A rental firm hires out cleaning machines to warehouses, shops and car parks. It needs a ride-on floor scrubber that a driver can steer by day and that can repeat learned routes alone at night. Each machine changes hands every few weeks. Drivers are often new to it, scrape racking and kerbs, and haul themselves aboard by the handwheel. A unit in the workshop earns nothing, so worn and knocked parts must be quick to reach and cheap to replace. The firm moves its machines by van, charges them from its own 48 V chargers and stocks one size of brush.

| Need | Target or limit |
|---|---|
| Volume | 500 a year |
| Cost to make | €11,000 at most |
| Driver | 200 kg |
| Water and detergent carried | 163 kg |
| Clean water; dirty water | at least 120 L; 125 L |
| Running time on one charge | 3.5 h |
| Supply | 48 V |
| Drive, brush and suction motors together | 3,000 W rated at most |
| Brushes | 406 mm discs, bristles spreading to 440 mm; changed without tools |
| Scrubbed width | at least 750 mm |
| Speed | at least 5.5 km/h |
| Ramp, fully loaded | 10°, climbed and held |
| Turning round | in a 3.0 m aisle |
| Length, width, height | 1,900, 1,250, 1,650 mm at most |
| Mass without driver and water | 350 kg at most |
| Pull on the handwheel | 300 N |
| Protection | IP23 |
| Stopping by button or on contact | ISO 13849-1, level d |

---

## What the ramp and the aisle ask

Fully loaded, the machine weighs 318 + 163 + 200 = 681 kg. A 10° ramp takes 681 × 9.81 × sin 10° = 1,160 N. I add 2% rolling resistance, 134 N.

| Layout | Result at the limits |
|---|---|
| One driven, steered front wheel | With a third of the weight on it, it needs a grip of 1,294 / 2,190 = 0.59. A wet floor won't give that. |
| Two driven rear wheels, steered front wheel | The same force needs a grip of 0.30. Chosen. |

The front wheel steers ±90°, so the machine can turn about the middle of its rear axle. The nose then sweeps a radius of about 1.3 m, a 2.6 m circle.

Each 305 mm rear wheel needs 1,294 × 0.1525 / 2 = 99 N m. Its gearmotor gives 50 N m rated and 150 N m peak, so the motors' heat limits how long it can climb. The spring brake holds 6 × 25 = 150 N m at the wheel, against 88 N m needed.

## Where 245 litres go

A dirty-water tank behind the seat, 0.8 m wide and 0.5 m high, would add 0.31 m for 125 L. That makes the machine about 2.03 m long. A bladder in a single tank saves room, but it is a wearing part that hirers would tear. So the tanks are stacked: clean water around the frame, dirty water above it, with a well for the batteries under the seat.

Both are rotomoulded polyethylene. Blow-moulding tools for bodies this large would weigh too heavily on 500 machines a year. Rotomoulding asks for draft, wide radii and even walls: 7 mm below, 9 mm above. Ten hollow pillars through the clean tank carry footwell, batteries and upper tank down to the rails.

With the hose blocked, the fan's 18 kPa would bring the upper tank to an estimated 16 MPa and bow it by 15 mm. That is close to yield, and the driver sits on this tank. So a relief valve under the lid is fully open at 12 kPa, which leaves 16 × 12 / 18 = 10.7 MPa and 10 mm. Its 20 mm bore then passes about 27 L/s; the fan's 560 W, at least half of them lost, move at most 560 × 0.5 / 12 = 23 L/s. A full column of water up to the inlet needs only 0.88 × 9.81 = 8.6 kPa.

## Two discs without a stripe

One disc scrubs 440 mm. Two abreast leave a stripe where their rings meet. I stagger them: 420 mm apart across the travel, their tracks overlap by 20 mm and cover 860 mm, while the rings clear each other by 1 mm. The deck stands out on the right, so that it scrubs close to racking.

Parallel links keep the deck level. Since it hangs off-centre, its two lower arms are welded to a 16 mm torsion bar. The deck's 50 kg press the brushes down. At the floor the actuator pulls with a leverage of 0.37, so lifting takes 491 / 0.37 = 1,330 N of its 3,000 N. Two springs let the deck follow the floor. Each has a rate of 79,300 × 4⁴ / (8 × 28³ × 4.5) = 26 N/mm.

Magnets hold the discs, and a cone centres them.

## A squeegee that trails and gives way

The curved beam swings ±24° about a pin midway between the rear wheels. Two knobs in open slots let it break away at a knock. Its rear blade stands 414 mm behind the axle, so at the foot of a 10° ramp it needs 414 × tan 10° = 73 mm of lift. Swung fully aside, its outer castor stands 502 mm back and 4 mm above the blades' edge, so it needs about 85 mm. Both lifts give 80 mm, with the same actuator and the same length of link.

## Frame, axles and steering

- **Rails:** 40 × 60 × 4 mm box tube. With all 681 kg at mid-span, each carries 3,340 × 915 / 4 = 764 N m. At the bolt holes, with about 6,400 mm³ left, that is 120 MPa; S235 yields at 235 MPa.
- **Rear axles:** 25 mm, in 6205 bearings. With 227 kg on a wheel, the outer bearing carries 2,227 × 91.7 / 59.2 = 3,450 N, under half its static rating. One turned housing serves both axles and the steering head.
- **Steering:** with a grip of 0.8, turning the 85 mm front tyre on the spot takes 0.8 × 2,227 × 0.085 / 4 = 38 N m. The motor gives 60 N m through a 62:18 gear pair. Routes driven alone need this motor anyway, so the handwheel only turns an encoder.
- **Seat plate:** 5 mm steel. The driver's 2,000 N, shared by the seat's four studs, bends it with 134 N m at the rear pair, about 80 MPa beside the fan's grille.
- **Mast:** two 8 mm cheeks carry handwheel, computer and the upper lidar, so the covers carry none of the driver's pull.

## Materials and processes

| Pieces | Material | Process |
|---|---|---|
| Tanks, lid | HDPE | rotomoulded |
| Rails, cross tubes | S235 | sawn, welded, powder coated |
| Deck plate, mast cheeks, seat plate | S235 | laser-cut, bent where needed |
| Head plate, axle plates, links | S355 | laser-cut |
| Stub axles, fork stem | 42CrMo4 | turned |
| Bearing housings, steering gears | C45 | turned; gears hobbed |
| Squeegee beam | stainless 304 | laser-cut, rolled, TIG welded |
| Column covers, lamp pods | ABS | injection moulded |
| Blades | natural rubber | cut from sheet |

Motors, actuators, drivers, batteries, fan, pumps, wheels, seat and sensors are bought.

## Power, sensing and stopping

Two lithium packs hold 4,032 Wh and weigh 30 kg. Lead-acid at 35 Wh/kg would weigh 115 kg and take the machine to 403 kg.

Two lidars, depth cameras and ultrasonic sensors watch the route. Stop button, safety edge and seat switch go to a safety controller. It opens the main contactor and takes the torque off the drivers, so the brakes close.

Cables leave the battery well through a 76 mm duct in the clean tank, run along the frame and climb the mast. Leads to deck and squeegee have slack for their travel. A 38 mm hose lifts the dirty water; 10 and 8 mm hoses feed the brushes.

## Building and mending

The frame is welded first. Pumps, steering, squeegee arm, axles and wheels follow, then the clean tank, deck, mast and covers. The upper tank, batteries, lid and seat come next, and the brush discs last.

In service the seat tilts 65° over batteries and drivers. Pumps and valve hang under a plate and come off from below. Toggle clips hold the 38 mm hoses, as worm-drive ones would need a screwdriver whenever the squeegee comes off. Rollers take scrapes at the deck's front corners and the squeegee's ends. What spares cost and how long they take to fit is still to be worked out. For the van, lashing eyes must be added, and I need to know how you load: the lifted squeegee clears ramps up to about 11° only.

## Check against the brief

| Target | Verdict |
|---|---|
| Volume | suited for tanks and steel work; the injection moulds for the covers must still be justified at 500 a year |
| Cost | not costed, which must be done before tools are ordered; rotomoulded tanks, the shared housing and the shared lift parts serve it, while the third pack and the further edges add to it |
| Driver, liquids | the steel carries them: 80 MPa in the seat plate, 120 MPa in the rails; the plastic tanks between the two are to be load-tested |
| Tank volumes | estimated at 144 and 149 L, the latter at most 139 L with the third pack; to be tested by filling |
| 3.5 h | missed at full brush pressure and suction, about 2.4 h estimated; reached if the draw averages 1,150 W. A third pack must go in: 2.4 × 3 / 2 = 3.6 h, too close to count as met until a full run is timed. It adds 15 kg and takes at least 10 L from the upper tank |
| 48 V | packs and motors fit; open until you confirm that your chargers suit lithium packs |
| 3,000 W | met: 2 × 650 + 2 × 500 + 560 = 2,860 W |
| Brushes | met: 406 mm discs, 440 mm at the bristles, pulled off their magnets by hand |
| Width | met, 860 mm against 750 mm |
| Speed | met with a driver: 113 rpm gives 6.5 km/h; not met alone, as the edges then set a lower limit. If you need 5.5 km/h there too, sensors of level d must stop the machine before contact |
| Ramp | peak torque and brakes suffice, but 99 N m is twice the motors' rating. Their heat is to be worked out and tested for your longest ramp, whose length I must ask; if they overheat, motors or gearing must change. Grip on a wet ramp is to be tested. The lifted squeegee clears the ramp's foot by about 7 mm when centred; missed when it is swung fully aside, as its outer castor then touches by about 5 mm. Springs must centre the lifted beam; their force is to be worked out |
| Aisle | met, 2.6 m against 3.0 m; 2.8 m with the nose edge 80 mm deeper |
| Size | met: 1,715 × 1,120 × 1,475 mm against 1,900 × 1,250 × 1,650 mm; about 1,155 mm wide and 1,820 mm long with the squeegee swung out, which leaves 80 mm for a deeper edge on the nose |
| Mass | 318 kg, or 333 kg with the third pack, which raises the loads worked out above by 2%; to be weighed with all cables, hoses and further edges before it counts as met |
| Handwheel | to be tested; 17 MPa at the foot of the cheeks when pulled fore and aft; the head plate under them and a sideways pull still need their sums |
| IP23 | to be tested |
| Stopping | missed for contact beside the nose, as the safety edge is only 528 mm wide; the controller is rated level d, and the whole chain is to be assessed. Further edges must guard the nose's sides and the fronts of body, deck and squeegee. Unmanned at 1.8 m/s, the machine's 333 + 163 = 496 kg still roll at least 496 × 1.8² × 0.1525 / (2 × 2 × 150) = 0.41 m on the brakes, deeper than any edge, so the speed with the seat empty must be limited, also to level d; that limit and the depth of all edges are to be worked out |

Some weak spots remain. In tight turns to either side the right disc runs up to an estimated 19 cm outside the squeegee; the next lane picks that water up. Until then someone may slip on it, so the water goes off and the deck up at least 1.1 m before such turns, the length from the front of the discs to the rear blade. The controller sees to it on learned routes, and the screen tells a driver to; the turns then stay unscrubbed. A driver who doesn't heed the screen still leaves a wet strip, so the controller must also stop the water as the fork turns; what then stays wet is to be tested. The upper tank's 10.7 MPa and 10 mm with the hose blocked are estimates still to be tested.

The model that follows doesn't yet have the third pack, the further and deeper edges, the lashing eyes or the springs that centre the squeegee. No machine should reach your hirers until all of them are in, the speed limit for the empty seat is set, controller and screen are programmed for the tight turns and the open tests are passed.

design.py (build123d, millimetres) builds the pieces and their assembly, and ends with product, the parts list, where each made piece names the folder of its shop programs. Its other words: bodies: what moves as one, the first standing still; joins: how the copies of a body hold; joints: a tree, each at 0 in the pose drawn; stops: copies that meet at the end of a range; loops: pins that close a linkage; couples: gears, screws, belts and cables; rolls: how it runs on the floor; springs: their two ends; cables: drawn only; order: each copy with the way it comes from, and how far; show: about six seconds of the product at work; along: threaded on before the wire is fixed; carries: the load of its use; yearly: how many are made in a year; spec: the ratings, loads, sizes and flows of such a product; drives: what moves each axis; tools: tool points with their payload. Part 1 of 5:

FILE: design.py
"""Autonomous ride-on floor scrubber. The nose points to -y, +x is the driver's left, the origin lies under the rear axle."""

import math
from functools import cache

from build123d import *


# Running gear
WHEEL_D, WHEEL_W, WHEEL_X = 305, 110, 405  # rear tyre, and its outer face
AXLE_Z = WHEEL_D / 2
FRONT_D, FRONT_W, STEER_Y = 230, 85, -915
STEER_RANGE = 90

# Clean water tank: the dark lower body
TANK_WALL, TANK_EDGE = 7, 11  # rotomoulded wall, and the usual outside radius
# Each brass insert is moulded into a blind polyethylene boss, and this is spin-welded into the wall, as the moulds hold no inserts
INSERT, SMALL_INSERT, BOSS_FLOOR = (8, 20, 24, 21), (5, 14, 17, 15), 4  # thread, shank, conical head, length
BELLY_Z, CREASE_Z, FLOOR_Z, TAIL_Z = 268, 435, 496, 400
BODY_X, BODY_BACK = 405, 368
BODY_PLAN = [(130, -1120, 600), (BODY_X, -1085, 210), (BODY_X, BODY_BACK, 110)]
BELLY_PLAN = [(130, -1083, 563), (381, -1051, 190), (381, -225, 60), (421, -145), (445, 500)]  # under the crease the flanks tuck in
CREASE_PLAN = [*BODY_PLAN[:2], (BODY_X, -290, 60), (445, -195), (445, 500)]
BODY_DRAFT = 1.5
TAIL_STEP = (150, 225)  # the top falls to the tail between these
ARCH_R, BROW_R, BROW_X = 168, (184, 210, 262), 411  # the brow's inner edge, crest and outer edge
TUNNEL_X, TUNNEL_FRONT, TUNNEL_Z = 264, -1008, 350  # room for the frame
NOTCH_PLAN = [(159, -1200), (159, -1058, 30), (44, -866, 30)]  # room for the column
DUCT_AT, DUCT_D = (0, -165), 76  # cable duct through the tank
EXHAUST_AT, EXHAUST_D = (-156, -114), 52  # the fan's air goes down through the tank
# Hollow pillars carry the footwell, the packs and the upper tank down to the rails. Like the ducts they are two cones that meet at a waist
PILLAR_X, PILLAR_D, CORE_WAIST_Z, CORE_DRAFT = 200, 40, 420, 5
FLANK_Y, FLANK_Z = -472, 462  # side sonar
PILLARS = [(0, -735), *((x, y) for x in (PILLAR_X, -PILLAR_X) for y in (-830, -650, FLANK_Y, -290, -20))]
BASIN_X, BASIN_W, BASIN_Z = (156, 350), 88, 440  # a dry way for each side sonar's lead, from its sleeve to a pillar
SUMP_X, SUMP_Y, SUMP_D = 325, -190, 16  # the pump draws from the floor of both side pockets
DRAIN_Y, DRAIN_D = 270, 24  # behind each wheel arch
FILLER_AT, FILLER_D, NECK_D, NECK_H = (338, -232), 50, 60, 30

# Recovery tank: the blue upper body
UPPER_X, UPPER_FRONT, UPPER_BACK, UPPER_DRAFT, UPPER_WALL, UPPER_EDGE = 397, -582, 361, 0.7, 9, 13
SHOULDER_Z, PLATFORM_Z, PLATFORM_X, TOWER_Z, TOWER_Y, TOWER_X = 828, 804, 260, 950, -35, 290
WING_STEP_Z, WING_BACK = 912, 205
WELL_X, WELL_FRONT, WELL_BACK, WELL_DRAFT = 222, -520, -70, 1.5  # battery well
NICHE = [(-347, 440), (-347, 692, 12), (-215, 692, 12), (-35, 440)]
NICHE_X = 275
POCKET_X, POCKET_Y, POCKET_Z = (296, 360), (-455, -185), 760
GROOVE, GROOVE_D, GROOVE_DEPTH = ((-112, 828), (138, 496)), 20, 2.5  # styling line across each shoulder and down each flank
PANEL = [(185, 757), (218, 787)]  # half of the shallow panel under the seat
# Flutes from foot to top and a collar round the hatch stiffen the tank against its 12 kPa; the outer flutes carry cables
RIB_X, RIB_W, RIB_DEPTH, RIB_DRAFT = (75, 210), 50, 36, 8
HATCH, HATCH_Y, HATCH_R, COLLAR_DEPTH, COLLAR_DRAFT, HATCH_LEDGE = (400, 180), 192, 40, 36, 4, 12  # opening under the lid
PROBE_AT, PROBE_L, INLET_Z, INLET_L = (250, 100), 300, 880, 74  # level probe, and the tube that leads into the debris basket
RELIEF_D, RELIEF_BORE = 28, 20  # vacuum relief valve, across the hatch from the level probe
HINGE_GAP = 10  # between a hinge's two mounting faces
LID_Z, LID_H, LID_WALL, LID_FRONT, LID_DRAFT = TOWER_Z + HINGE_GAP, 32, 6, 32, 7

# Column covers
COVER_WALL = 3
COLUMN_X, WAIST, WAIST_R, LOWER_LEAN, UPPER_LEAN = 160, (-1038, 990), 300, 17, 21
SEAM, SLAB_TOP = 14, 442  # behind the front face, and above the waist
NOSE_TOP, TAB_X, TAB_Z, NOSE_BOTTOM, NOSE_SEAM = 797, 74, 825, 264, -1090
NOSE_SIDE = [(-1120, 200), (-1143, 380, 300), (-1143, 437, 8), (-1113, 463, 8), (-1107, 775, 120), (-1080, 880)]
NOSE_PLAN = [(159.5, -960), (156, -1102, 14), (116, -1156)]
COWL_X, COWL_DRAFT, COWL_FOOT, COWL_TOP = 157, 2, (50, -842), (92, -958)  # at the seam; rear corners below the floor and above the top
COWL_VENTS = [(-1079 + 11 * column, 590 + 15 * row + 7.5 * (column % 2)) for column in range(3) for row in range(10)]
DASH_AT, DASH_LEAN = (0, -886, 1161.4), 10  # where the handwheel's axis meets the dash
CONSOLE_SIDE = [(-1160, 720, 20), (-1066, 720, 20), (-1042, 834, 200), (-990, 985, 400), (-957, 1062, 150), (-908, 1104, 80), (-826, 1116, 14), (-838, DASH_AT[2] - 48 * math.tan(math.radians(DASH_LEAN)), 14), (-1071, DASH_AT[2] + 185 * math.tan(math.radians(DASH_LEAN)), 25), (-1150, 1405, 13), (-1235, 1411, 14), (-1075, 990, 200)]
CONSOLE_DRAFT = 11.5
SPINE_SIDE = [(-1106, 720, 20), (-985, 720, 20), (-905, 985, 400), (-874, 1070, 200), (-846, 1134, 16), (-1062, 1160, 20), (-1030, 990, 100)]
SPINE_PLAN = [(96, -1120), (82, -800)]
SCOOP, SCOOP_X = [(-1112, 1128), (-1052, 1084, 4), (-1060, 960), (-1112, 960)], 64  # the front camera looks down out of it
HEAD_X, HEAD_SEAM, HEIGHT = 116, -1182, 1475
CROWN_SIDE = [(-1225, 1380, 8), (-1225, HEIGHT + 1, 8), (-1175, HEIGHT - 1, 10), (-1158, 1442, 20), (-1163, 1380, 8)]
GRILLE_AT, GRILLE_PITCH = 1244, (9, 8)
SPEAKER_AT, SPEAKER_SCREW_X = 296, 46  # behind the grille, up the column
HEAD_SIDE, HEAD_EDGE = [(-1080, 1159, 14), (-1172, 1168, 16), (-1268, 1401, 45), (-1200, HEIGHT - 1, 14), (-1080, HEIGHT + 3, 14)], 11
HEAD_SCREWS = [(-1208, 1380), (-1160, 1246)]
LIDAR_DEPTH = 36  # from the skin to its plate
SONAR_X, SONAR_Z, SONAR_D = (61, 95), 408, 18
LAMP, LAMP_Z, LAMP_RIM = (152, 38), 317, 2
POD_Y, POD_Z, POD_D, POD_L = -1074, 784, 66, 74
BAR_HOLE_X, BAR_T, DASH_T = 128, 4, 6
NOSE_BARS = [(-1085, 560), (-1085, 715)]  # front faces of the mast's cross bars
COLUMN_BARS = [(-1050, 880), (-1030, 1010), (-1144, 1320)]
WING_Y, WING_GAP = 83, 6  # housings of the side cameras
WING_END = [(-30, -0.5), (76, 1.35, 6), (116, 47, 6), (116, 61, 6), (94, 76, 8), (-30, 80)]
WING_PLAN = [(-40, -117), (82, -113, 12), (126, -66), (126, 66), (82, 113, 12), (-40, 117)]
WINDOW, WINDOW_T, CAMERA_SCREW_X, LENS_X = (96, 24), 1.5, 41, (-26, 0, 26)
MAT_T = 4
SENSOR, SENSOR_SCREW_X, SENSOR_GAP, SENSOR_GASKET_T = (98, 34), 36, 2, 3  # flank sonars and rear camera

# Frame
RAIL, RAIL_X, RAIL_Y, FRAME_Z, TUBE_WALL = (40, 60), 220, (-985, 300), 290, 4
CROSS, CROSS_Y = 40, (-740, -290, 0, 280)
PLATE_T, TAB_T, AXLE_PLATE_T, AXLE_PLATE_W = 8, 10, 10, 160
HEAD_PLATE = [(50, -1108, 8), (116, -1078, 8), (116, -992, 8), (240, -992, 8), (240, -790, 8)]
SERVICE_Y, SERVICE_T, APRON_Z = (-262, -92), 4, 105  # the apron keeps spray off the drive motors
SERVICE_ROW_Y, SERVICE_HOLE = -190, 90
TANK_BOLT_Y, TANK_BOLT_HOLE, BOLT_ACCESS_D = (-580, -380, 200), 13, 21  # the wide holes let the tank grow with a warm fill
PEG_L, PEG_PLAY, PEG_HOLES = 4, 0.15, (14.5, 11.5)  # each welded tab stands on a square peg, in a slot or, in a tube, a drilled hole
DOWEL, AXLE_DOWEL_Y = (5, 20), 55  # spring pins locate the lapped plates
# Where each cable crosses the second cross tube: x, diameter
LANE_Z, LANES = TUNNEL_Z - 10, {"tail": (62, 6), "left brush": (34, 8), "deck actuator": (22, 6), "steering": (0, 7), "computer supply": (-10, 7), "computer bus": (-19, 5),
                                "stop button": (-27, 5), "pedal": (-35, 4), "safety edge": (-42, 4), "right brush": (-52, 8)}
CHEEK_X, CHEEK_T, FOOT_T = 61, 8, 8
GUARD_Z, GUARD_T, GUARD_X, GUARD_BACK = 246, 5, 215, -900
SPACER, SCANNER_ROOM = (20, 4), 26
GUARD_NOSE = [(0, -1280, 800), (165, -1273, 250), (264, -1243)]
EDGE_T, EDGE_H, EDGE_R, CARRIER_LIP = 14, 22, 7, 5  # safety edge

# One bearing housing serves both rear axles and the steering head
HOUSING_D, HOUSING_L, FLANGE_D, FLANGE_T, PILOT_D, PILOT_L, HOUSING_PCD = 68, 85, 116, 10, 70, 4, 92
BEARING_BORE, BEARING_D, BEARING_W, TAPER_W = 25, 52, 15, 16.25  # 6205 and 30205
SEAT_R, SLIDE_R, RELIEF_R, RING_SEAT_R = (BEARING_BORE + 0.01) / 2, (BEARING_BORE - 0.02) / 2, (BEARING_BORE - 0.1) / 2, (BEARING_D - 0.02) / 2  # k6, g6, between seats, M7
SEATS = (16, 60)  # the two shoulders, from the flange's face
DISTANCE_TUBE = (32, 3, SEATS[1] - SEATS[0] + 0.2)  # between the inner rings of each wheel; a little longer than the shoulders, so that no clamping goes through the balls
HOUSING_X = RAIL_X + RAIL[0] / 2 + AXLE_PLATE_T
COLLAR_D, HUB_SEAT, DRIVE_END_D, DRIVE_END = 32, (90, 135), 24, (-45, -6)
FORK_X, FORK_Z, FORK_HALF, PINION_GAP = 66, 256, 48, 2  # the crown sweeps under the pinion
MODULE, GEAR_TEETH, PINION_TEETH, GEAR_T, BACKLASH = 2.5, 62, 18, 16, 0.15
STEER_MOTOR_Y = STEER_Y - MODULE * (GEAR_TEETH + PINION_TEETH) / 2
STEM_SEAT_D, STEM_PILOT_D, STEM_THREAD, GEAR_PCD, STOP_R, PINION_BORE, SHIELD_T = 30, 35, 20, 58, 64, 19, 0.3
AXLE_CAP_D, AXLE_CAP_T, AXLE_SPACER = 74, 6, (32, BEARING_BORE + 0.05)  # the spacers pass through the legs and carry the axle
PILOT_BORE, MOTOR_BORE, GEAR_BORE, MAGNET_SEAT = PILOT_D + 0.05, 36.05, STEM_PILOT_D + 0.05, (6.1, 3)
PINION_L, PINION_HUB_D, PINION_KEY, PINION_KEYWAY = 27, 32, (6, 25), (6, PINION_BORE / 2 + 2.8)  # DIN 6885
HOLDER_D, HOLDER_H, HOLDER_SPIGOT, HOLDER_SEAT = 12, 11, (8, 6), (8.1, 6.5)  # brass keeps the encoder's magnet off the steel stem

# Lift linkages: deck and squeegee share links, hangers, brackets, lugs and actuators
LINK_L, LINK_W, LINK_RISE, LIFT = 200, 28, 40, 80
LINK_REACH = math.sqrt(LINK_L ** 2 - LINK_RISE ** 2)
PIN_D, BUSH_D, BUSH_FLANGE, PIN_L = 12, 14, 1, 10
HANGER_HOLES, BRACKET_HOLES, LUG_HOLE, LUG_GAP, LUG_BORE = (30, 85), (107, 52), 35, 24, 12.3
DECK_LINK_X, SQUEEGEE_LINK_X = 178, 100  # outer faces of hangers and brackets
# The deck's lower links are two arms, welded to one torsion bar, which keeps the offset deck level as it hangs
TORSION_D, TORSION_AT, TORSION_L = 16, 70, 2 * (DECK_LINK_X + PIN_L)
ARM_PLAY = (PIN_L - BUSH_FLANGE - PLATE_T) / 2  # each arm stands in the middle of its end play
# The deck hangs on its actuator between two springs. At rest its 50 kg lie on the brushes; each 5 mm of pull takes 10 kg off
TRUNNION, TRUNNION_BORE, SPRING_TRAVEL, BRISTLE_WEAR = (36, 32, 20), PIN_D + 0.2, 12, 10
SPRING_WIRE, SPRING_D, SPRING_COILS, SPRING_FREE, SPRING_L = 4, 32, 4.5, 60, 47
CUP_D, CUP_T, CUP_SLEEVE_D = 34, 3, 22
DRAW_PIN_L = TRUNNION[2] + 2 * (SPRING_L + CUP_T)
FREE_PLAY = 10  # the squeegee's trunnion slides so far on its pin, and the beam floats on the floor

# Brush deck
DECK_Z, DECK_T, DECK_FRONT, DECK_SKEW, SKIRT_Z = 113, 5, -629, 14, 32
DECK_LIP = (-340, 195)  # the folded front edge, along itself
DISC_D, BRISTLE_D, DISC_Z, DISC_X, DISC_SETBACK = 406, 440, 62, (110, -310), (261, 232)  # staggered, so that their tracks overlap by 20
BRUSH_MOTOR_TURN, BRUSH_PCD = (-90, 25), 84
SIDE_GUARD_X, SIDE_GUARD_BACK, SIDE_GUARD_R, BAND_T = (340, -540), (-178, -300), 100, 3
HUB_D, HUB_T, HUB_BOSS, HUB_H, HUB_BORE, HUB_PCD = 120, 12, 44, 36, 20, 88
HUB_KEYWAY, PIN_SEAT_D = (6, HUB_BORE / 2 + 2.8), 7.98  # DIN 6885; the drive pins are pressed in
DISC_BORE, HUB_CONE, HUB_RECESS = 60, (42, 22), 32  # a cone centres the disc as the deck comes down on it: tip and length
BUMPER_Z, BUMPER_Y = 153, (-870, -696)
ROLLER_D, ROLLER_H = 92, 30
DECK_ACTUATOR_X, DECK_ACTUATOR_Y = -60, -433
GUIDE_X, GUIDE_Z, GUIDE_PLAY, GUIDE_ARM = -125, 88, 0.75, 20  # a fork on the deck straddles a post on the frame, and takes side knocks off the links

# Squeegee
BEAM_Z, BEAM_T, BEAM_WALL, BEAM_X, WIDTH = 75, 8, 5, 548, 1120  # the width is that over the end rollers
CHANNEL_H, ROOF_T = 22, 3  # a low channel between the blades keeps the air fast
FRONT_ARC, REAR_ARC = (360, 1010), (410, 890)  # apex and radius of the faces that carry the blades
BLADE_T, BLADE_H, STRAP_T, STRAP_Z = 4, 66, 1.5, (30, 62)
BLADE_SCREW_X, NOTCH_X = range(-511, 512, 146), range(-425, 426, 170)
CARRIER_T, SWING_Z, SWING_RANGE, SWING_HANGER_Y = 6, 258, 24, 135  # further round, the beam would meet a tyre
SWING_FLANK = (34, -34), (SQUEEGEE_LINK_X + 8, SWING_HANGER_Y - 34)
SWING_PIN_D, SLEEVE_D, SLEEVE_BORE, SLEEVE_L, PAD_T = 20, 36, 23, 46.6, 20
SQUEEGEE_ACTUATOR_Y = (88, 325)
HOSE_D, STUB_Y, STUB_WALL, STUB_L = 38, 385, 1.5, 104
CASTOR_X, CASTOR_REACH, CASTOR_TOP, CASTOR_H = 382, 70, 107, 100
SHIM_T = 1.6  # the blades bend until the castors carry; a shim comes out as they wear

# Battery well
TRAY_T, TRAY_Y, TRAY_H = 3, (-495, -215), 76
PACK, PACK_X, PACK_Y = (195, 260, 198), 107.5, -370
PACK_TOP, PLATE_GAP, CONTROL_T = FLOOR_Z + TRAY_T + PACK[2], 8, 6  # air between the packs and the drivers' plate
CONTROL_Z, TIE_ROD_L = PACK_TOP + PLATE_GAP, PACK[2] + PLATE_GAP + 34
CAN, CAN_AT, CAN_CAP_X = (166, 124, 272), (124, -142), 48  # detergent
COOLER_AT, COOLER, COOLER_PITCH = (-76, -172), (92, 25), 82.5  # draws air from under the cushion; it leaves by the duct and at the front
WELL_SEAL, FOAM_SQUEEZE = (12, 13.5), 0.3
BOARD, BOARD_T, BOARD_AT, STANDOFF_H = (150, 100), 1.6, (-115, -448), 10
BOARD_PLUGS = {"supply": (-54, 41), "deck actuator": (-31, 41), "squeegee actuator": (-5, 41), "water pump": (18, 41), "detergent pump": (31, 41), "cooling fan": (44, 41), "water valve": (57, 41),
               "safety": (-50, -42), "clean level": (-28, -42), "recovery level": (-8, -42), "packs": (16, -42), "computer": (34, -42), "drivers": (52, -42)}
BOARD_HOLES = [(x * (BOARD[0] / 2 - 5), y * (BOARD[1] / 2 - 5)) for x in (1, -1) for y in (1, -1)]
FAN_AT, FAN_PCD, PORT_D, GASKET_T = (-112, 690), 170, HOSE_D, 6
GASKET_GAP, FAN_OUTLET = 4.2, (-44, -115, 44)
STANDPIPE, FLOAT_D, CAGE_L, PIPE_BORE = (72, 175, 106), 50, 80, PORT_D - 6  # the mouth, from the port
KEY_SLEEVE = (26, 1.8, 50)  # takes the key switch, and each side sonar's lead, dry through a tank's double wall

# Seat
SEAT_HINGE, SEAT_HINGE_X, SEAT_TILT, SEAT_PLATE_T = (-566, PLATFORM_Z + HINGE_GAP / 2), 116, 65, 5  # further up, the seat would meet the handwheel
STRUT_X, STRUT_FOOT, STRUT_HEAD = 214, (-235, 765), (-456, 800)  # two gas springs hold the seat up
SEAT_Z, SEAT_RAIL_X, SEAT_STUD_Y = PLATFORM_Z + HINGE_GAP + SEAT_PLATE_T, 140, (-460, -170)
LID_HINGE, LID_HINGE_X, LID_SWING = (LID_FRONT - 8, TOWER_Z + HINGE_GAP / 2), 170, 88
# y, half width, underside, middle of the top, bolsters
CUSHION = [(-574, 180, 885, 930, 934), (-566, 212, 858, 958, 964), (-540, 234, 842, 972, 982), (-460, 243, 838, 970, 992), (-350, 244, 838, 962, 998), (-250, 241, 842, 958, 992), (-185, 234, 858, 962, 980), (-130, 205, 885, 965, 970)]
# z, half width, back, middle of the front, bolsters
BACKREST = [(945, 190, -90, -125, -135), (985, 228, -68, -138, -185), (1060, 240, -60, -142, -235), (1160, 240, -56, -146, -245), (1250, 220, -54, -148, -212), (1320, 190, -54, -150, -178), (1372, 156, -58, -148, -160), (1400, 112, -68, -140, -145), (1411, 55, -86, -120, -122)]
CUSHION_SEAM, BACKREST_SEAM = [(112, -160), (112, -500)], [(108, 975), (116, 1278)]  # stitched round the middle panels
BOLSTER_SEAMS, SHOULDER_SEAM = [(205, -190), (212, -470), (165, -538), (112, -500)], [(116, 1278), (168, 1322), (212, 1160), (206, 1000)]
RECLINER_SCREWS = [(-150, 978), (-128, 978), (-160, 912)]
PEDAL_AT, PEDAL_RANGE = (-220, -972, FLOOR_Z), 15


def sin(angle):
    return math.sin(math.radians(angle))


def cos(angle):
    return math.cos(math.radians(angle))


def tan(angle):
    return math.tan(math.radians(angle))


UP, DOWN, LEFT, RIGHT, FORWARD, BACK = (0, 0, 1), (0, 0, -1), (1, 0, 0), (-1, 0, 0), (0, -1, 0), (0, 1, 0)
SIDES, FLIP = (1, -1), Rot(180, 0, 0)


def facing(point, way, x_dir=None):
    """A place whose z axis points that way."""
    return Plane(point, x_dir=x_dir, z_dir=way).location


def at(places, part):
    return [place * part for place in places]


def sunk(places, depth):
    return [place * Pos(0, 0, -depth) for place in places]


def circle_of(diameter, count, start=45):
    return [(diameter / 2 * cos(start + 360 * k / count), diameter / 2 * sin(start + 360 * k / count)) for k in range(count)]


def symmetric(half):
    return [*half, *((-u, *rest) for u, *rest in reversed(half) if u)]


def outline(corners, plane=Plane.XY, inset=0):
    """A face through corners (u, v) or (u, v, radius), moved in all round by inset."""
    points = [Vector(c[0], c[1]) for c in corners]
    hand = math.copysign(1, sum(a.cross(b).Z for a, b in zip(points, points[1:] + points[:1])))
    ends, edges = [], []
    for k, (point, corner) in enumerate(zip(points, corners)):
        a, b = (point - points[k - 1]).normalized(), (points[(k + 1) % len(points)] - point).normalized()
        turn = math.atan2(a.cross(b).Z, a.dot(b))
        point += Vector(-a.Y - b.Y, a.X + b.X) * (hand * inset / (1 + a.dot(b)))
        radius = max(corner[2] - inset * math.copysign(1, turn * hand), 0) if len(corner) > 2 else 0
        reach = radius * math.tan(abs(turn) / 2)
        ends.append((point - a * reach, a, point + b * reach, radius))
    for k, (start, way, end, radius) in enumerate(ends):
        if radius:
            edges.append(Edge.make_tangent_arc(start, way, end))
        edges.append(Edge.make_line(end, ends[(k + 1) % len(ends)][0]))
    return plane * Face(Wire(edges))


def prism(corners, plane, start, end, inset=0):
    return Solid.extrude(outline(corners, plane.offset(start), inset), plane.z_dir * (end - start))


def tapered(*levels, plane=Plane.XY):
    """A solid with straight flanks through levels (corners, height, inset)."""
    return Solid.make_loft([outline(corners, plane.offset(height), inset).outer_wire() for corners, height, inset in levels], ruled=True)


def oblong(u0, u1, v0, v1, radius=0):
    return [(u, v, radius) if radius else (u, v) for u, v in ((u0, v0), (u1, v0), (u1, v1), (u0, v1))]


def stadium(length, width):
    return oblong(-length / 2, length / 2, -width / 2, width / 2, width / 2 - 0.5)


def block(x0, x1, y0, y1, z0, z1, radius=0):
    solid = Solid.make_box(abs(x1 - x0), abs(y1 - y0), abs(z1 - z0), Plane((min(x0, x1), min(y0, y1), min(z0, z1))))
    return solid.fillet(radius, solid.edges()) if radius else solid


def rod(diameter, start, end, place=Location()):
    return place * Solid.make_cylinder(diameter / 2, abs(end - start), Plane((0, 0, min(start, end))))


def lathed(profile):
    """A solid of revolution about z from corners (radius, z)."""
    return Solid.revolve(outline(profile, Plane.XZ), 360, Axis.Z)


def cut(*solids):
    add(list(solids), mode=Mode.SUBTRACT)


def keep(solid):
    add(solid, mode=Mode.INTERSECT)


def drill(places, diameter, depth, above=0):
    cut(*(rod(diameter, -depth, above, place) for place in places))


def blend(part, tool, mode, radius):
    """Joins, cuts or trims the part with the tool, and rounds the edges where the two meet."""
    add(tool, mode=mode)
    fillet(part.edges(Select.NEW), radius)


def end_rounded(solid, axis, end, radius):
    return solid.fillet(radius, solid.faces().sort_by(axis)[end].edges())


# Tanks. Each body is given with an inset, so that the same features make its skin and the water's room.

def waisted_core(centre, diameter, inset):
    r, reach = diameter / 2 + inset, 100
    return Pos(*centre, CORE_WAIST_Z) * lathed([(0, -reach), (r + reach * tan(CORE_DRAFT), -reach), (r, 0), (r + reach * tan(CORE_DRAFT), reach), (0, reach)])


def flute(place, depth, inset):
    """Along the place's z axis, sunk into a wall that looks toward its y."""
    half = RIB_W / 2
    return place * prism(symmetric([(half - depth * tan(RIB_DRAFT), -depth, 10), (half + 14 * tan(RIB_DRAFT), 14)]), Plane.XY, -80, 600, -inset)


def rear_flute(x, inset):
    return flute(facing((x, UPPER_BACK - upper_skin(TAIL_Z), TAIL_Z), (0, -sin(UPPER_DRAFT), cos(UPPER_DRAFT)), LEFT), RIB_DEPTH, inset)


def hatch_outline():
    return oblong(-HATCH[0] / 2, HATCH[0] / 2, HATCH_Y - HATCH[1] / 2, HATCH_Y + HATCH[1] / 2, HATCH_R)


def boss(size, above=0):
    """Its seat is the same, run on above the skin."""
    _, shank, head, length = size
    return lathed([(0, above), (head / 2 + above, above), (shank / 2, (shank - head) / 2), (shank / 2, 1 - length), (shank / 2 - 1, -length), (0, -length)])


@cache
def clean_tank_body(inset):
    edge, plan, crease = TANK_EDGE - inset, symmetric(BODY_PLAN), symmetric(CREASE_PLAN)
    tuck = tapered((symmetric(BELLY_PLAN), BELLY_Z, inset * 1.03), (crease, CREASE_Z + 5, inset * 1.03 + 4.5), (crease, FLOOR_Z + 20, inset - 10))
    with BuildPart() as body:
        add(tapered((plan, BELLY_Z - 20, inset), (plan, FLOOR_Z + 20, inset + (FLOOR_Z - BELLY_Z + 40) * tan(BODY_DRAFT))))
        blend(body, prism([(-1300, 100), (500, 100), (500, TAIL_Z), (TAIL_STEP[1], TAIL_Z, 24), (TAIL_STEP[0], FLOOR_Z, 20), (-1300, FLOOR_Z)], Plane.YZ, -500, 500, inset), Mode.INTERSECT, 14 - inset)
        keep(tuck & block(-500, 500, -1300, 600, BELLY_Z + inset, 600))
        fillet(body.faces().sort_by(Axis.Z)[0].edges(), 20 - inset)
        blend(body, rod(2 * (ARCH_R + inset), -500, 500, facing((0, 0, AXLE_Z), LEFT)), Mode.SUBTRACT, 14 - inset)
        blend(body, prism(symmetric(NOTCH_PLAN), Plane.XY, 200, 600, -inset), Mode.SUBTRACT, 12 - inset)
        blend(body, [rear_flute(side * RIB_X[1], inset) for side in SIDES], Mode.SUBTRACT, edge + 1)
        tunnel = oblong(-TUNNEL_X, TUNNEL_X, TUNNEL_FRONT, 500, 25)
        blend(body, end_rounded(tapered((tunnel, BELLY_Z - 20, -inset - 3), (tunnel, TUNNEL_Z + inset, 3 - inset)), Axis.Z, -1, 10 + inset), Mode.SUBTRACT, max(edge - 2, 2.8))
        for side in SIDES:
            basin = oblong(*sorted(side * x for x in BASIN_X), FLANK_Y - BASIN_W / 2, FLANK_Y + BASIN_W / 2, 20)
            blend(body, end_rounded(tapered(*((basin, z, (BASIN_Z - z) * tan(CORE_DRAFT) - inset) for z in (BASIN_Z - inset, FLOOR_Z + 20))), Axis.Z, 0, 7 + inset), Mode.SUBTRACT, edge)
        tubes = [(DUCT_AT, DUCT_D), (EXHAUST_AT, EXHAUST_D), *((pillar, PILLAR_D) for pillar in PILLARS)]
        blend(body, [waisted_core(centre, diameter, inset) for centre, diameter in tubes], Mode.SUBTRACT, edge)
        for side in SIDES:  # a brow over each wheel
            brow = facing((0, 0, AXLE_Z), (side, 0, 0)) * Solid.revolve(outline([(BROW_R[0] - 12, BODY_X - 11), (BROW_R[1], BROW_X + 1, 20 - inset), (BROW_R[2], BODY_X - 11), (BROW_R[1], BODY_X - 30)], Plane.XZ), 360, Axis.Z).translate((0, 0, -1.09 * inset))
            ends = prism([(side * x, z) for x, z in ((BODY_X - 50, BELLY_Z + 22), (BODY_X - 4, BELLY_Z + 22), (BODY_X + 16, BELLY_Z + 62), (BODY_X + 16, FLOOR_Z), (BODY_X - 50, FLOOR_Z))], Plane.XZ, -300, 300, inset)
            add((brow & ends & tuck) - rod(2 * (ARCH_R + 5 + inset), -500, 500, facing((0, 0, AXLE_Z), LEFT)))
    return body.part


@cache
def recovery_tank_body(inset):
    edge = UPPER_EDGE - inset
    plan = symmetric([(UPPER_X, UPPER_FRONT, 45), (UPPER_X, UPPER_BACK, 103)])
    side_view = [(-700, FLOOR_Z), (TAIL_STEP[0] + 2, FLOOR_Z, 20), (TAIL_STEP[1] + 2, TAIL_Z + 1, 22), (500, TAIL_Z + 1), (500, TOWER_Z), (TOWER_Y, TOWER_Z, 20), (TOWER_Y - 4, SHOULDER_Z, 20), (-700, SHOULDER_Z)]
    well = oblong(-WELL_X, WELL_X, WELL_FRONT, WELL_BACK, 20)
    with BuildPart() as body:
        add(tapered((plan, TAIL_Z - 20, inset - 1), (plan, TOWER_Z + 20, inset + upper_skin(TOWER_Z + 20))))
        blend(body, prism(side_view, Plane.YZ, -500, 500, inset), Mode.INTERSECT, edge + 3)
        trough = symmetric([(PLATFORM_X, -700), (PLATFORM_X, 2, 45)])
        blend(body, end_rounded(tapered((trough, PLATFORM_Z - inset, -inset), (trough, TOWER_Z + 20, -inset - 4)), Axis.Z, 0, 8 + inset), Mode.SUBTRACT, edge)
        blend(body, tapered((well, FLOOR_Z - 20, 20 * tan(WELL_DRAFT) - inset), (well, FLOOR_Z + 330, -330 * tan(WELL_DRAFT) - inset)), Mode.SUBTRACT, edge)
        for side in SIDES:
            out = Plane.YZ if side > 0 else Plane.YZ.offset(-NICHE_X - 450)
            niche = end_rounded(prism(NICHE, out, NICHE_X - inset * (side > 0), 450 + inset * (side < 0), -inset), Axis.X, 0 if side > 0 else -1, 8 + inset)
            blend(body, niche, Mode.SUBTRACT, edge)
            step = block(side * (TOWER_X - inset), side * 500, -100, WING_BACK + inset, WING_STEP_Z - inset, 1100, 6 + inset)
            blend(body, step, Mode.SUBTRACT, edge)
        blend(body, [rear_flute(side * x, inset) for x in RIB_X for side in SIDES], Mode.SUBTRACT, edge)
        hatch, flare = hatch_outline(), tan(COLLAR_DRAFT)
        blend(body, end_rounded(tapered((hatch, TOWER_Z - COLLAR_DEPTH - inset, (COLLAR_DEPTH + inset) * flare - inset), (hatch, TOWER_Z + 10, -10 * flare - inset)), Axis.Z, 0, 6 + inset), Mode.SUBTRACT, edge)
        pocket = oblong(*POCKET_X, *POCKET_Y, 14)
        blend(body, end_rounded(tapered((pocket, POCKET_Z - inset, 3 - inset), (pocket, SHOULDER_Z + 10, -inset)), Axis.Z, 0, 8 + inset), Mode.SUBTRACT, edge)
        panel = symmetric(PANEL)
        cut(tapered((panel, -UPPER_FRONT - 7 - inset, 2 - inset / 4), (panel, -UPPER_FRONT + 2 - inset, -13 - inset / 4), plane=Plane.XZ))
        for side in SIDES:
            (y0, z0), stand_off = GROOVE[0], GROOVE_D / 2 - GROOVE_DEPTH
            start, end = (Vector(side * (UPPER_X - upper_skin(z) + stand_off), y, z) for y, z in GROOVE)
            cut(rod(GROOVE_D + 2 * inset, -10, (end - start).length + 10, facing(start, end - start)))
            cut(rod(GROOVE_D + 2 * inset, PLATFORM_X - 5, UPPER_X + 5, facing((0, y0, z0 + stand_off), (side, 0, 0))))
    return body.part


@cache
def lid_body(inset):
    plan = symmetric([(TOWER_X - 3, LID_FRONT, 24), (TOWER_X - 3, WING_BACK + 5, 16), (UPPER_X - 6, WING_BACK + 5, 24), (UPPER_X - 6, UPPER_BACK - 2, 100)])
    with BuildPart() as body:
        add(tapered(*((plan, LID_Z + z, inset + z * tan(LID_DRAFT)) for z in (inset, LID_H - inset))))
        fillet(body.faces().sort_by(Axis.Z)[-1].edges(), 14 - inset)
        fillet(body.faces().sort_by(Axis.Z)[0].edges(), 9 - inset)
        for side in SIDES:  # a notch over each hinge
            blend(body, prism(oblong(side * LID_HINGE_X - 20, side * LID_HINGE_X + 20, 0, LID_FRONT + 25, 6), Plane.XY, 900, 1100, -inset), Mode.SUBTRACT, 7 - inset)
    return body.part


# Moulded covers. As with the tanks, each body is given with an inset: 0 is its skin, a wall its inside.

def up_column(along, behind=0):
    """(y, z) on the column's upper run, from the waist and from the front face."""
    return WAIST[0] - along * sin(UPPER_LEAN) + behind * cos(UPPER_LEAN), WAIST[1] + along * cos(UPPER_LEAN) + behind * sin(UPPER_LEAN)


def down_column(along, behind=0):
    return WAIST[0] - along * sin(LOWER_LEAN) + behind * cos(LOWER_LEAN), WAIST[1] - along * cos(LOWER_LEAN) - behind * sin(LOWER_LEAN)


def along_column(section, top, inset):
    """A section (x, depth behind the front face) swept up the column."""
    reach, way = WAIST_R * tan((LOWER_LEAN + UPPER_LEAN) / 2), (0, sin(LOWER_LEAN), cos(LOWER_LEAN))
    a, b, c, d = ((0, *point) for point in (down_column(420), down_column(reach), up_column(reach), up_column(top)))
    path = Wire([Edge.make_line(a, b), Edge.make_tangent_arc(b, way, c), Edge.make_line(c, d)])
    return Solid.sweep(outline(symmetric(section), Plane(a, x_dir=LEFT, z_dir=way), inset), path)


def behind_seam(shift=0):
    half_turn = (LOWER_LEAN + UPPER_LEAN) / 2
    corner = up_column(-SEAM * tan(half_turn), SEAM)
    top = (HEAD_SEAM, corner[1] + (corner[0] - HEAD_SEAM) / tan(UPPER_LEAN))
    return prism([down_column(600, SEAM), (*corner, WAIST_R + SEAM), top, (HEAD_SEAM, 1800), (-500, 1800), (-500, 400)], Plane.YZ, -500, 500, shift)


def behind_nose(shift=0):
    return prism([(-1064, 0), (-1064, 440), (NOSE_SEAM, FLOOR_Z + 2), (NOSE_SEAM, NOSE_TOP + 1), (-1070, 860), (-1070, 1100), (-500, 1100), (-500, 0)], Plane.YZ, -500, 500, shift)


def behind_head(shift=0):
    return prism([up_column(-100, -0.3), up_column(SLAB_TOP + 0.4, -0.3), (HEAD_SEAM - 0.3, up_column(SLAB_TOP + 0.4, SEAM)[1] + 0.5), (HEAD_SEAM - 0.3, 1800), (-500, 1800), (-500, 800)], Plane.YZ, -500, 500, shift)


def drafted(corners, y0, y1, draft=1.0, inset=0):
    """A front view drawn along y, which narrows from y0 toward y1."""
    return tapered((corners, -y0, inset), (corners, -y1, inset + abs(y1 - y0) * tan(draft)), plane=Plane.XZ)


def cone(diameter, length, draft, place):
    return place * Solid.make_cone(diameter / 2, diameter / 2 + length * tan(draft), length)


def bar_places(bars, behind=0):
    return [facing((side * BAR_HOLE_X, y + behind, z), BACK) for y, z in bars for side in SIDES]


def screw_wells(bars, inset):
    cut(*(cone(11 + 2 * inset, 220, 1, place) for place in bar_places(bars, BAR_T + COVER_WALL - inset)))


def screw_bosses(bars, within, hollow):
    """Bosses from the mast's bars to the front wall, cored for 4.8 tapping screws."""
    for place in bar_places(bars):
        add(cone(9.2, 40, 0.5, place * FLIP) & within)
        cut(place * FLIP * Solid.make_cone(1.9, 1.9 - 40 * tan(0.5), 40) & hollow)


THROUGH = COVER_WALL + 1


def camera_holes(place):
    return [([place * Pos(x, 0) for x in LENS_X], 12, THROUGH), ([place * Pos(side * CAMERA_SCREW_X, 0) for side in SIDES], 3.4, THROUGH)]


def holed(moulding, holes):
    """A moulding with the holes that are drilled afterwards: places on its skin, diameter, depth."""
    with BuildPart() as piece:
        add(moulding)
        for places, diameter, depth in holes:
            drill(places, diameter, depth, 1)
    return piece.part


def on_slope(a, b, share=0.5):
    """A place on the face from a to b of a side view; its z axis lies to the left of that direction."""
    return facing((0, a[0] + (b[0] - a[0]) * share, a[1] + (b[1] - a[1]) * share), (0, a[1] - b[1], b[0] - a[0]), LEFT)


def console_side(behind):
    return COLUMN_X - (behind - SEAM) * tan(CONSOLE_DRAFT)


def cowl_side(y):
    return COWL_X - (y - NOSE_SEAM) * tan(COWL_DRAFT)


DASH = facing(DASH_AT, (0, sin(DASH_LEAN), cos(DASH_LEAN)), LEFT)
STOP_BUTTON = DASH * Pos(108, -110)
DASH_SCREWS = [DASH * Pos(*point) for point in circle_of(68, 3, -90)]
SCREEN = on_slope(CONSOLE_SIDE[9], CONSOLE_SIDE[8], 0.48)
SCREEN_SCREWS = [SCREEN * Pos(x * 100, y * 60, -COVER_WALL) * FLIP for x in SIDES for y in SIDES]
LIDAR = on_slope(HEAD_SIDE[2], HEAD_SIDE[3], 0.62)
SPEAKER = on_slope(up_column(SPEAKER_AT - 1), up_column(SPEAKER_AT + 1))
SPEAKER_SCREWS, SPEAKER_LEAD = [SPEAKER * Pos(side * SPEAKER_SCREW_X, 0) for side in SIDES], SPEAKER * Pos(-20, 0)
NOSE_CAMERA, FRONT_CAMERA = on_slope(NOSE_SIDE[2], NOSE_SIDE[3]), on_slope(SCOOP[1], SCOOP[0], 0.25)
WINGS = [Rot(0, 0, 90 - 90 * side) * Pos(TOWER_X + WING_GAP, side * WING_Y, WING_STEP_Z + 0.5) for side in SIDES]
WING_CAMERA = facing(((WING_END[1][0] + WING_END[2][0]) / 2, 0, (WING_END[1][1] + WING_END[2][1]) / 2), (WING_END[2][1] - WING_END[1][1], 0, WING_END[1][0] - WING_END[2][0]), BACK)
WING_FEET = [facing((-WING_GAP, side * 68, 17), LEFT) for side in SIDES]
SONARS = [facing((side * x, NOSE_SIDE[1][0], SONAR_Z), FORWARD) for x in SONAR_X for side in SIDES]
LAMP_PLACE, LAMP_OUTLINE = facing((0, -1136, LAMP_Z), FORWARD, LEFT), oblong(-LAMP[0] / 2, LAMP[0] / 2, -LAMP[1] / 2, LAMP[1] / 2, 5)
POD_DRAFT = 1.5
POD_SECTION = [(0, -10, 10), (23, -POD_D / 2, 20), (POD_D, -POD_D / 2, 32), (POD_D, POD_D / 2, 32), (23, POD_D / 2, 20), (0, 10, 10)]
PODS = [facing((side * cowl_side(POD_Y), POD_Y, POD_Z), (-side * sin(COWL_DRAFT + POD_DRAFT), cos(COWL_DRAFT + POD_DRAFT), 0), (side * cos(COWL_DRAFT + POD_DRAFT), sin(COWL_DRAFT + POD_DRAFT), 0)) for side in SIDES]
POD_PILOTS = [Rot(0, POD_DRAFT, 0) * facing((0, 0, z), RIGHT) for z in (13, 31)]
POD_LEAD = Rot(0, POD_DRAFT, 0) * facing((0, 0, 22), RIGHT)
*VENTS, _, PEDAL_LEAD = [facing((side * cowl_side(y), y, z), (side * cos(COWL_DRAFT), sin(COWL_DRAFT), 0)) for y, z in (*COWL_VENTS, (-1056, 513)) for side in SIDES]
ANTENNAS = [facing((side * console_side(SEAM + 9), *up_column(342, SEAM + 9)), (side * cos(CONSOLE_DRAFT), sin(CONSOLE_DRAFT) * cos(UPPER_LEAN), sin(CONSOLE_DRAFT) * sin(UPPER_LEAN)), (0, -sin(UPPER_LEAN), cos(UPPER_LEAN))) for side in SIDES]
ANTENNA_LEADS = [antenna * Pos(-26, 0) for antenna in ANTENNAS]


def head_side(y):
    return HEAD_X + (y + 1100) * tan(1)


HEAD_SCREW_PLACES = [facing((side * head_side(y), y, z), (side * cos(1), -sin(1), 0)) for y, z in HEAD_SCREWS for side in SIDES]


@cache
def nose_body(inset):
    with BuildPart() as body:
        add(prism([*NOSE_SIDE, (-1000, 1000), (-1000, 100), (-1108, 100)], Plane.YZ, -200, 200, inset))
        keep(prism(symmetric(NOSE_PLAN), Plane.XY, 50, 1100, inset))
        cut(drafted(oblong(-34, 34, 362, 406, 4), -1153, -1133 + inset, 8, -inset))
        cut(drafted(oblong(-112, 112, LAMP_Z - 46, LAMP_Z + 46, 30), -1146, -1134 + inset, 58, -inset * 1.9))
    return body.part


def nose_moulding():
    with BuildPart() as panel:
        add(nose_body(0))
        cut(nose_body(COVER_WALL), behind_nose())
        keep(drafted(symmetric([(180, NOSE_BOTTOM - 1), (180, 757), (141, NOSE_TOP, 14), (TAB_X, NOSE_TOP, 3), (TAB_X, TAB_Z, 5)]), -1060, -1160))
        screw_bosses(NOSE_BARS, nose_body(COVER_WALL / 2), nose_body(COVER_WALL))
        drill(SONARS, SONAR_D, 6, 1)
        cut(LAMP_PLACE * prism(LAMP_OUTLINE, Plane.XY, -14, 5, LAMP_RIM))
    return panel.part


NOSE_HOLES = camera_holes(NOSE_CAMERA)


def make_nose_panel():
    return holed(nose_moulding(), NOSE_HOLES)


@cache
def cowl_body(inset):
    levels = [(symmetric([(cowl_side(-1130), -1130, 12), (cowl_side(-1032), -1032, 25), (*corner, 40)]), z, inset) for corner, z in ((COWL_FOOT, 430), (COWL_TOP, 830))]
    with BuildPart() as body:
        add(tapered(*levels))
        blend(body, prism([(-1200, 300), (-800, 300), (-800, NOSE_TOP - 5), (-1200, NOSE_TOP + 1)], Plane.YZ, -200, 200, inset), Mode.INTERSECT, 6 - inset)
        screw_wells(NOSE_BARS, inset)
    return body.part


def mast_opening():
    return prism(symmetric([(80, -1120), (76, -968, 10)]), Plane.XY, NOSE_TOP - 14, 900)


def cowl_moulding():
    with BuildPart() as cowl:
        add(cowl_body(0))
        cut(cowl_body(COVER_WALL))
        keep(prism([(NOSE_SEAM + 0.3, FLOOR_Z + MAT_T + 0.2), (-800, FLOOR_Z + MAT_T + 4), (-800, 900), (NOSE_SEAM + 0.3, 900)], Plane.YZ, -200, 200))
        cut(mast_opening())
        drill(bar_places(NOSE_BARS, BAR_T + COVER_WALL), 5.2, COVER_WALL + 1, 1)
    return cowl.part


COWL_HOLES = [(VENTS, 4, THROUGH), ([pod * pilot * FLIP for pod in PODS for pilot in POD_PILOTS], 4.5, THROUGH), ([*(pod * POD_LEAD * FLIP for pod in PODS), PEDAL_LEAD], 5, THROUGH)]


def make_column_cowl():
    return holed(cowl_moulding(), COWL_HOLES)


def scoop(grow):
    return prism(SCOOP, Plane.YZ, -100, 100, -grow) & prism(symmetric([(SCOOP_X + 22, -1130), (SCOOP_X - 3, -1040)]), Plane.XY, 900, 1200, -grow)


@cache
def column_front_body(inset):
    with BuildPart() as body:
        add(along_column([(COLUMN_X - 0.7, 0, 10), (COLUMN_X + 2.3, 60, 10)], SLAB_TOP - inset, inset))
        fillet(body.faces().sort_by(Axis.Z)[-1].edges(), 9 - inset)
        cut(scoop(inset))
    return body.part


def column_front_moulding():
    with BuildPart() as shell:
        add(column_front_body(0))
        cut(column_front_body(COVER_WALL), behind_seam(-0.15) - scoop(COVER_WALL + 1))
        keep(drafted(symmetric([(TAB_X, TAB_Z - 0.5, 5), (TAB_X, NOSE_TOP - 0.5, 5), (144, NOSE_TOP - 0.5, 14), (185, NOSE_TOP + 42), (185, 1600)]), -1000, -1260, 0.8))
        cut(drafted(oblong(-76, 76, 1352, 1500, 8), -1260, -1120))  # the mast's tips pass here
        screw_bosses(COLUMN_BARS, column_front_body(COVER_WALL / 2), column_front_body(COVER_WALL))
        for y, z in HEAD_SCREWS:  # ears that take the head's screws
            for side in SIDES:
                outer = head_side(-1120) - COVER_WALL
                ear = drafted(oblong(*sorted((side * outer, side * (outer - 7))), z - 11, z + 11), -1120, y - 9)
                add(ear - column_front_body(COVER_WALL / 2) - behind_seam(-8))
    return shell.part


HEAD_INSERTS, HEAD_INSERT_D = sunk(HEAD_SCREW_PLACES, COVER_WALL), 5.6
COLUMN_FRONT_HOLES = [(HEAD_INSERTS, HEAD_INSERT_D, 9), (SPEAKER_SCREWS, 4.5, THROUGH), ([SPEAKER_LEAD], 12, THROUGH), *camera_holes(FRONT_CAMERA)]


def make_column_front():
    return holed(column_front_moulding(), COLUMN_FRONT_HOLES)


@cache
def console_body(inset):
    with BuildPart() as spine:
        add(prism(SPINE_SIDE, Plane.YZ, -200, 200, inset))
        blend(spine, prism(symmetric(SPINE_PLAN), Plane.XY, 600, 1300, inset), Mode.INTERSECT, 13 - inset)
    with BuildPart() as crown:
        add(prism(CROWN_SIDE, Plane.YZ, -200, 200, inset))
        blend(crown, prism(symmetric([(head_side(HEAD_SEAM) + 2, -1260), (head_side(HEAD_SEAM) - 2, -1104)]), Plane.XY, 1300, 1500, inset), Mode.INTERSECT, 6 - inset)
    with BuildPart() as body:
        add(prism(CONSOLE_SIDE, Plane.YZ, -200, 200, inset))
        blend(body, along_column([(console_side(behind), behind) for behind in (-80, 300)], 600, inset), Mode.INTERSECT, 10 - inset)
        add([spine.part, crown.part])
        screw_wells(COLUMN_BARS, inset)
    return body.part


def console_moulding():
    with BuildPart() as shell:
        add(console_body(0))
        cut(console_body(COVER_WALL))
        keep(behind_seam(0.15))
        keep(drafted(symmetric([(144, NOSE_TOP - 2.5, 14), (185, NOSE_TOP + 39), (185, 1600)]), -1260, -760, 0.8))
        drill(bar_places(COLUMN_BARS, BAR_T + COVER_WALL), 5.2, COVER_WALL + 1, 1)
    return shell.part


# The stop button takes the 22 mm panel hole of IEC 60947-5-1
CONSOLE_HOLES = [([DASH], 50, THROUGH), ([STOP_BUTTON], 22.5, THROUGH), (DASH_SCREWS, 5.5, THROUGH), ([SCREEN], 20, THROUGH), ([screw * Pos(0, 0, -COVER_WALL) * FLIP for screw in SCREEN_SCREWS] + ANTENNA_LEADS, 4.5, THROUGH)]


def make_console():
    return holed(console_moulding(), CONSOLE_HOLES)


@cache
def head_body(inset):
    with BuildPart() as body:
        add(prism(HEAD_SIDE, Plane.YZ, -200, 200, inset))
        blend(body, prism(symmetric([(head_side(y), y) for y in (-1300, -1050)]), Plane.XY, 1100, 1500, inset), Mode.INTERSECT, HEAD_EDGE - inset)
    return body.part


def head_moulding():
    with BuildPart() as cover:
        add(head_body(0))
        cut(head_body(COVER_WALL), behind_head())
        drill([facing(((column - 3.5) * GRILLE_PITCH[0], -1230, GRILLE_AT + (row - 2.5) * GRILLE_PITCH[1]), FORWARD) for column in range(8) for row in range(6)], 3.5, 50)
    return cover.part


HEAD_HOLES = [([LIDAR], 50, THROUGH), (HEAD_SCREW_PLACES, 4.5, THROUGH)]


def make_head_cover():
    return holed(head_moulding(), HEAD_HOLES)


@cache
def wing_body(inset):
    with BuildPart() as body:
        add(prism(WING_END, Plane.XZ, -150, 150, inset))
        keep(prism(WING_PLAN, Plane.XY, -20, 100, inset))
        cut(*(cone(11 + 2 * inset, 140, 1, foot) for foot in sunk(WING_FEET, inset - COVER_WALL)))
    return body.part


def behind_wing():
    return block(-60, 0, -150, 150, -40, 120) - [rod(20, 0, 10, foot) for foot in WING_FEET]


def wing_moulding():
    with BuildPart() as housing:
        add(wing_body(0))
        cut(wing_body(COVER_WALL), behind_wing())
        drill(sunk(WING_FEET, -COVER_WALL), 5.5, THROUGH, 1)
    return housing.part


WING_HOLES = camera_holes(WING_CAMERA)


def make_camera_housing():
    return holed(wing_moulding(), WING_HOLES)


@cache
def pod_body(inset):
    return end_rounded(tapered((POD_SECTION, -20, inset - 20 * tan(POD_DRAFT)), (POD_SECTION, POD_L - inset, inset + (POD_L - inset) * tan(POD_DRAFT))), Axis.Z, -1, 7 - inset)


def pod_moulding():
    with BuildPart() as pod:
        add(pod_body(0))
        cut(pod_body(COVER_WALL), block(-20, 100, -50, 50, -30, 0))
    return pod.part


POD_HOLES = [(POD_PILOTS, 4.5, THROUGH), ([POD_LEAD], 5, THROUGH)]


def make_lamp_pod():
    return holed(pod_moulding(), POD_HOLES)


# Where things sit. The z axis of a screw's place points away from the work.

AXLES = [facing((side * HOUSING_X, 0, AXLE_Z), (side, 0, 0), BACK) for side in SIDES]
STEERING_HEAD = Pos(0, STEER_Y, FRAME_Z)
STEM = Pos(0, STEER_Y, FORK_Z - PLATE_T)
STEER_MOTOR = Pos(0, STEER_MOTOR_Y, FRAME_Z)
FRONT_HUBS = [facing((0, STEER_Y, FRONT_D / 2), (side, 0, 0), (0, side, 0)) for side in SIDES]
HOUSING_HOLES = [Pos(*point, FLANGE_T) for point in circle_of(HOUSING_PCD, 4)]
AXLE_SCREWS = [axle * hole for axle in AXLES for hole in HOUSING_HOLES]
HEAD_HOUSING_SCREWS = [STEERING_HEAD * hole for hole in HOUSING_HOLES]
STEER_MOTOR_HOLES = [Pos(*point, -PLATE_T) * FLIP for point in circle_of(50, 4)]
GEAR_HOLES = [Pos(*point) * FLIP for point in circle_of(GEAR_PCD, 4)]
STEER_STOPS = [facing((side * STOP_R * sin(STEER_RANGE + 15), STEER_Y + STOP_R * cos(STEER_RANGE + 15), FRAME_Z - PLATE_T), DOWN) for side in SIDES]
CAP_HOLES = [Pos(*point, AXLE_CAP_T) for point in circle_of(56, 6, 30)]
MAST_SCREWS = [Pos(side * 96, y, FRAME_Z + FOOT_T) for side in SIDES for y in (-1062, -1002)]
SCANNER = Pos(0, -1085, FRAME_Z - PLATE_T)
SCANNER_SCREWS = [SCANNER * Pos(side * 18, -5, PLATE_T) for side in SIDES]

GUARD_SCREWS = [facing((side * 186, y, GUARD_Z - GUARD_T), DOWN) for side in SIDES for y in (-976, -912)]
EDGE_SCREWS = [facing((x, y, GUARD_Z - GUARD_T - CARRIER_LIP), DOWN) for x, y in ((-215, -1245), (0, -1267), (215, -1245))]
TANK_WASHER_T = 4  # it bridges the wide hole that lets the tank grow
TANK_WASHERS = [facing((side * RAIL_X, y, TUNNEL_Z - TUBE_WALL), DOWN) for side in SIDES for y in TANK_BOLT_Y]
AXLE_DOWELS = [facing((side * HOUSING_X, end * AXLE_DOWEL_Y, FRAME_Z + RAIL[1] / 2), (side, 0, 0)) for side in SIDES for end in SIDES]
MAST_DOWELS = [Pos(side * 96, -1032, FRAME_Z + FOOT_T) for side in SIDES]
LIDAR_PLATE = LIDAR * Pos(0, 0, -LIDAR_DEPTH)
LIDAR_SCREWS = [LIDAR_PLATE * Pos(side * 42, 0, 4) for side in SIDES]
COMPUTER_SCREWS = [facing((side * 40, y + BAR_T + 4, z), BACK) for y, z in NOSE_BARS for side in SIDES]
CAMERAS = [NOSE_CAMERA, FRONT_CAMERA, *(wing * WING_CAMERA for wing in WINGS)]


def deck_point(along, back=0):
    """(x, y) along the deck's skewed front edge, and back from it."""
    return along * cos(DECK_SKEW) - back * sin(DECK_SKEW), DECK_FRONT + along * sin(DECK_SKEW) + back * cos(DECK_SKEW)


def deck_y(x, back=0):
    return DECK_FRONT + x * tan(DECK_SKEW) + back / cos(DECK_SKEW)


DECK_FORWARD = (sin(DECK_SKEW), -cos(DECK_SKEW), 0)
DISCS = [Pos(x, deck_y(x, back), 0) * Rot(0, 0, turn) for x, back, turn in zip(DISC_X, DISC_SETBACK, BRUSH_MOTOR_TURN)]
BRUSH_HOLES = [Pos(*point, DECK_Z - DECK_T) * FLIP for point in circle_of(BRUSH_PCD, 4)]
NOZZLES = [Pos(disc.position) * Pos(*offset, DECK_Z) for disc, offset in zip(DISCS, ((-78, 30), (-20, 84)))]
GUIDE_DOWELS = [Pos(GUIDE_X + side * 26, deck_y(GUIDE_X, 58), DECK_Z + PLATE_T) for side in SIDES]
SIDE_GUARD_SCREWS = [[Pos(280, y, DECK_Z + DECK_T) for y in (-420, -215)], [Pos(-480, y, DECK_Z + DECK_T) for y in (-640, -350)]]
FRONT_SKIRT_SCREWS = [facing((*deck_point(along), SKIRT_Z + 16), DECK_FORWARD) for along in (-320, -155, 10, 175)]
SIDE_SKIRT_SCREWS = [[facing((*deck_point(along), SKIRT_Z + 16), DECK_FORWARD), *(facing((x, y, SKIRT_Z + 16), (math.copysign(1, x), 0, 0)) for y in ys)] for x, along, ys in zip(SIDE_GUARD_X, (226, -372), ((-440, -350, -270, -195), (-600, -505, -410, -320)))]
DECK_ROLLERS = [Pos(306, -478, DECK_Z + DECK_T), facing((-498, BUMPER_Y[0] + 16, BUMPER_Z - DECK_T), DOWN)]


def linkage(x, y, top):
    """Hangers, brackets and links of one lift, whose hangers hang from top at y."""
    foot = top - HANGER_HOLES[0] - LINK_RISE - BRACKET_HOLES[0]
    pivots = [(side, (y, top - drop), (y + LINK_REACH, top - drop - LINK_RISE)) for drop in HANGER_HOLES for side in SIDES]
    links = [facing((side * (x + BUSH_FLANGE), *a), (side, 0, 0), (0, LINK_REACH, -LINK_RISE)) for side, a, b in pivots]
    return {"hangers": [facing((side * (x - TAB_T), y, top), (side, 0, 0), DOWN) for side in SIDES],
            "brackets": [facing((side * (x - TAB_T), y + LINK_REACH, foot), (side, 0, 0), UP) for side in SIDES],
            "links": links, "bushes": [link * Pos(along, 0) for link in links for along in (0, LINK_L)]}


def actuator(x, rear, front):
    """The places of an actuator's housing, with its motor below, and of its trunnion."""
    way = Vector(0, front[0] - rear[0], front[1] - rear[1]).normalized()
    above = Vector(UP) - way * way.Z
    return [facing((x, *pin), way, above) for pin in (rear, front)]


def lugs(x, pin, way, gap):
    return [facing(Vector(x + side * gap / 2, *pin) - Vector(way) * LUG_HOLE, (side, 0, 0), way) for side in SIDES]


DECK_LINKAGE, SQUEEGEE_LINKAGE = linkage(DECK_LINK_X, CROSS_Y[0], FRAME_Z), linkage(SQUEEGEE_LINK_X, SWING_HANGER_Y, SWING_Z)
LINKAGES = {key: DECK_LINKAGE[key] + SQUEEGEE_LINKAGE[key] for key in DECK_LINKAGE}
LIFT_ARMS, LIFT_LINKS = sunk(DECK_LINKAGE["links"][2:], -ARM_PLAY), DECK_LINKAGE["links"][:2] + SQUEEGEE_LINKAGE["links"]
LINK_BUSHES = DECK_LINKAGE["bushes"][:4] + sunk(DECK_LINKAGE["bushes"][4:], -ARM_PLAY) + SQUEEGEE_LINKAGE["bushes"]
TORSION_BAR = LIFT_ARMS[0] * Pos(TORSION_AT, 0, PLATE_T + ARM_PLAY - TORSION_L)
CARRIER_Z = BEAM_Z + CARRIER_T
# x, (y, z) of the fixed and the moving pin
ACTUATOR_PINS = [(DECK_ACTUATOR_X, (CROSS_Y[0] + CROSS / 2 + LUG_HOLE, FRAME_Z + CROSS / 2), (DECK_ACTUATOR_Y, DECK_Z + LUG_HOLE)),
                 (0, (SQUEEGEE_ACTUATOR_Y[0], SWING_Z - LUG_HOLE), (SQUEEGEE_ACTUATOR_Y[1], CARRIER_Z + LUG_HOLE))]
ACTUATORS = [actuator(*pins) for pins in ACTUATOR_PINS]
LUGS = [lug for (x, fixed, moving), way in zip(ACTUATOR_PINS, (BACK, DOWN)) for lug in lugs(x, fixed, way, LUG_GAP) + lugs(x, moving, UP, TRUNNION[0] + 1)]
EYE_PINS = [facing((x + LUG_GAP / 2 + PLATE_T, *fixed), LEFT) for x, fixed, _ in ACTUATOR_PINS]
TRUNNIONS = [front * Rot(0, 0, 90) for _, front in ACTUATORS]
TRUNNION_ENDS = [facing((side * TRUNNION[0] / 2, 0, 0), (side, 0, 0)) for side in SIDES]
SPRING_CUPS = [TRUNNIONS[0] * turn * Pos(0, 0, -DRAW_PIN_L / 2) for turn in (Location(), FLIP)]
FLOAT_PIN, FLOAT_PIN_L = TRUNNIONS[1] * Pos(0, 0, TRUNNION[2] / 2), TRUNNION[2] + FREE_PLAY
SWING_PIN = facing((0, 0, FRAME_Z - PAD_T), DOWN)
SLEEVE_Z = FRAME_Z - PAD_T - 1.7 - SLEEVE_L
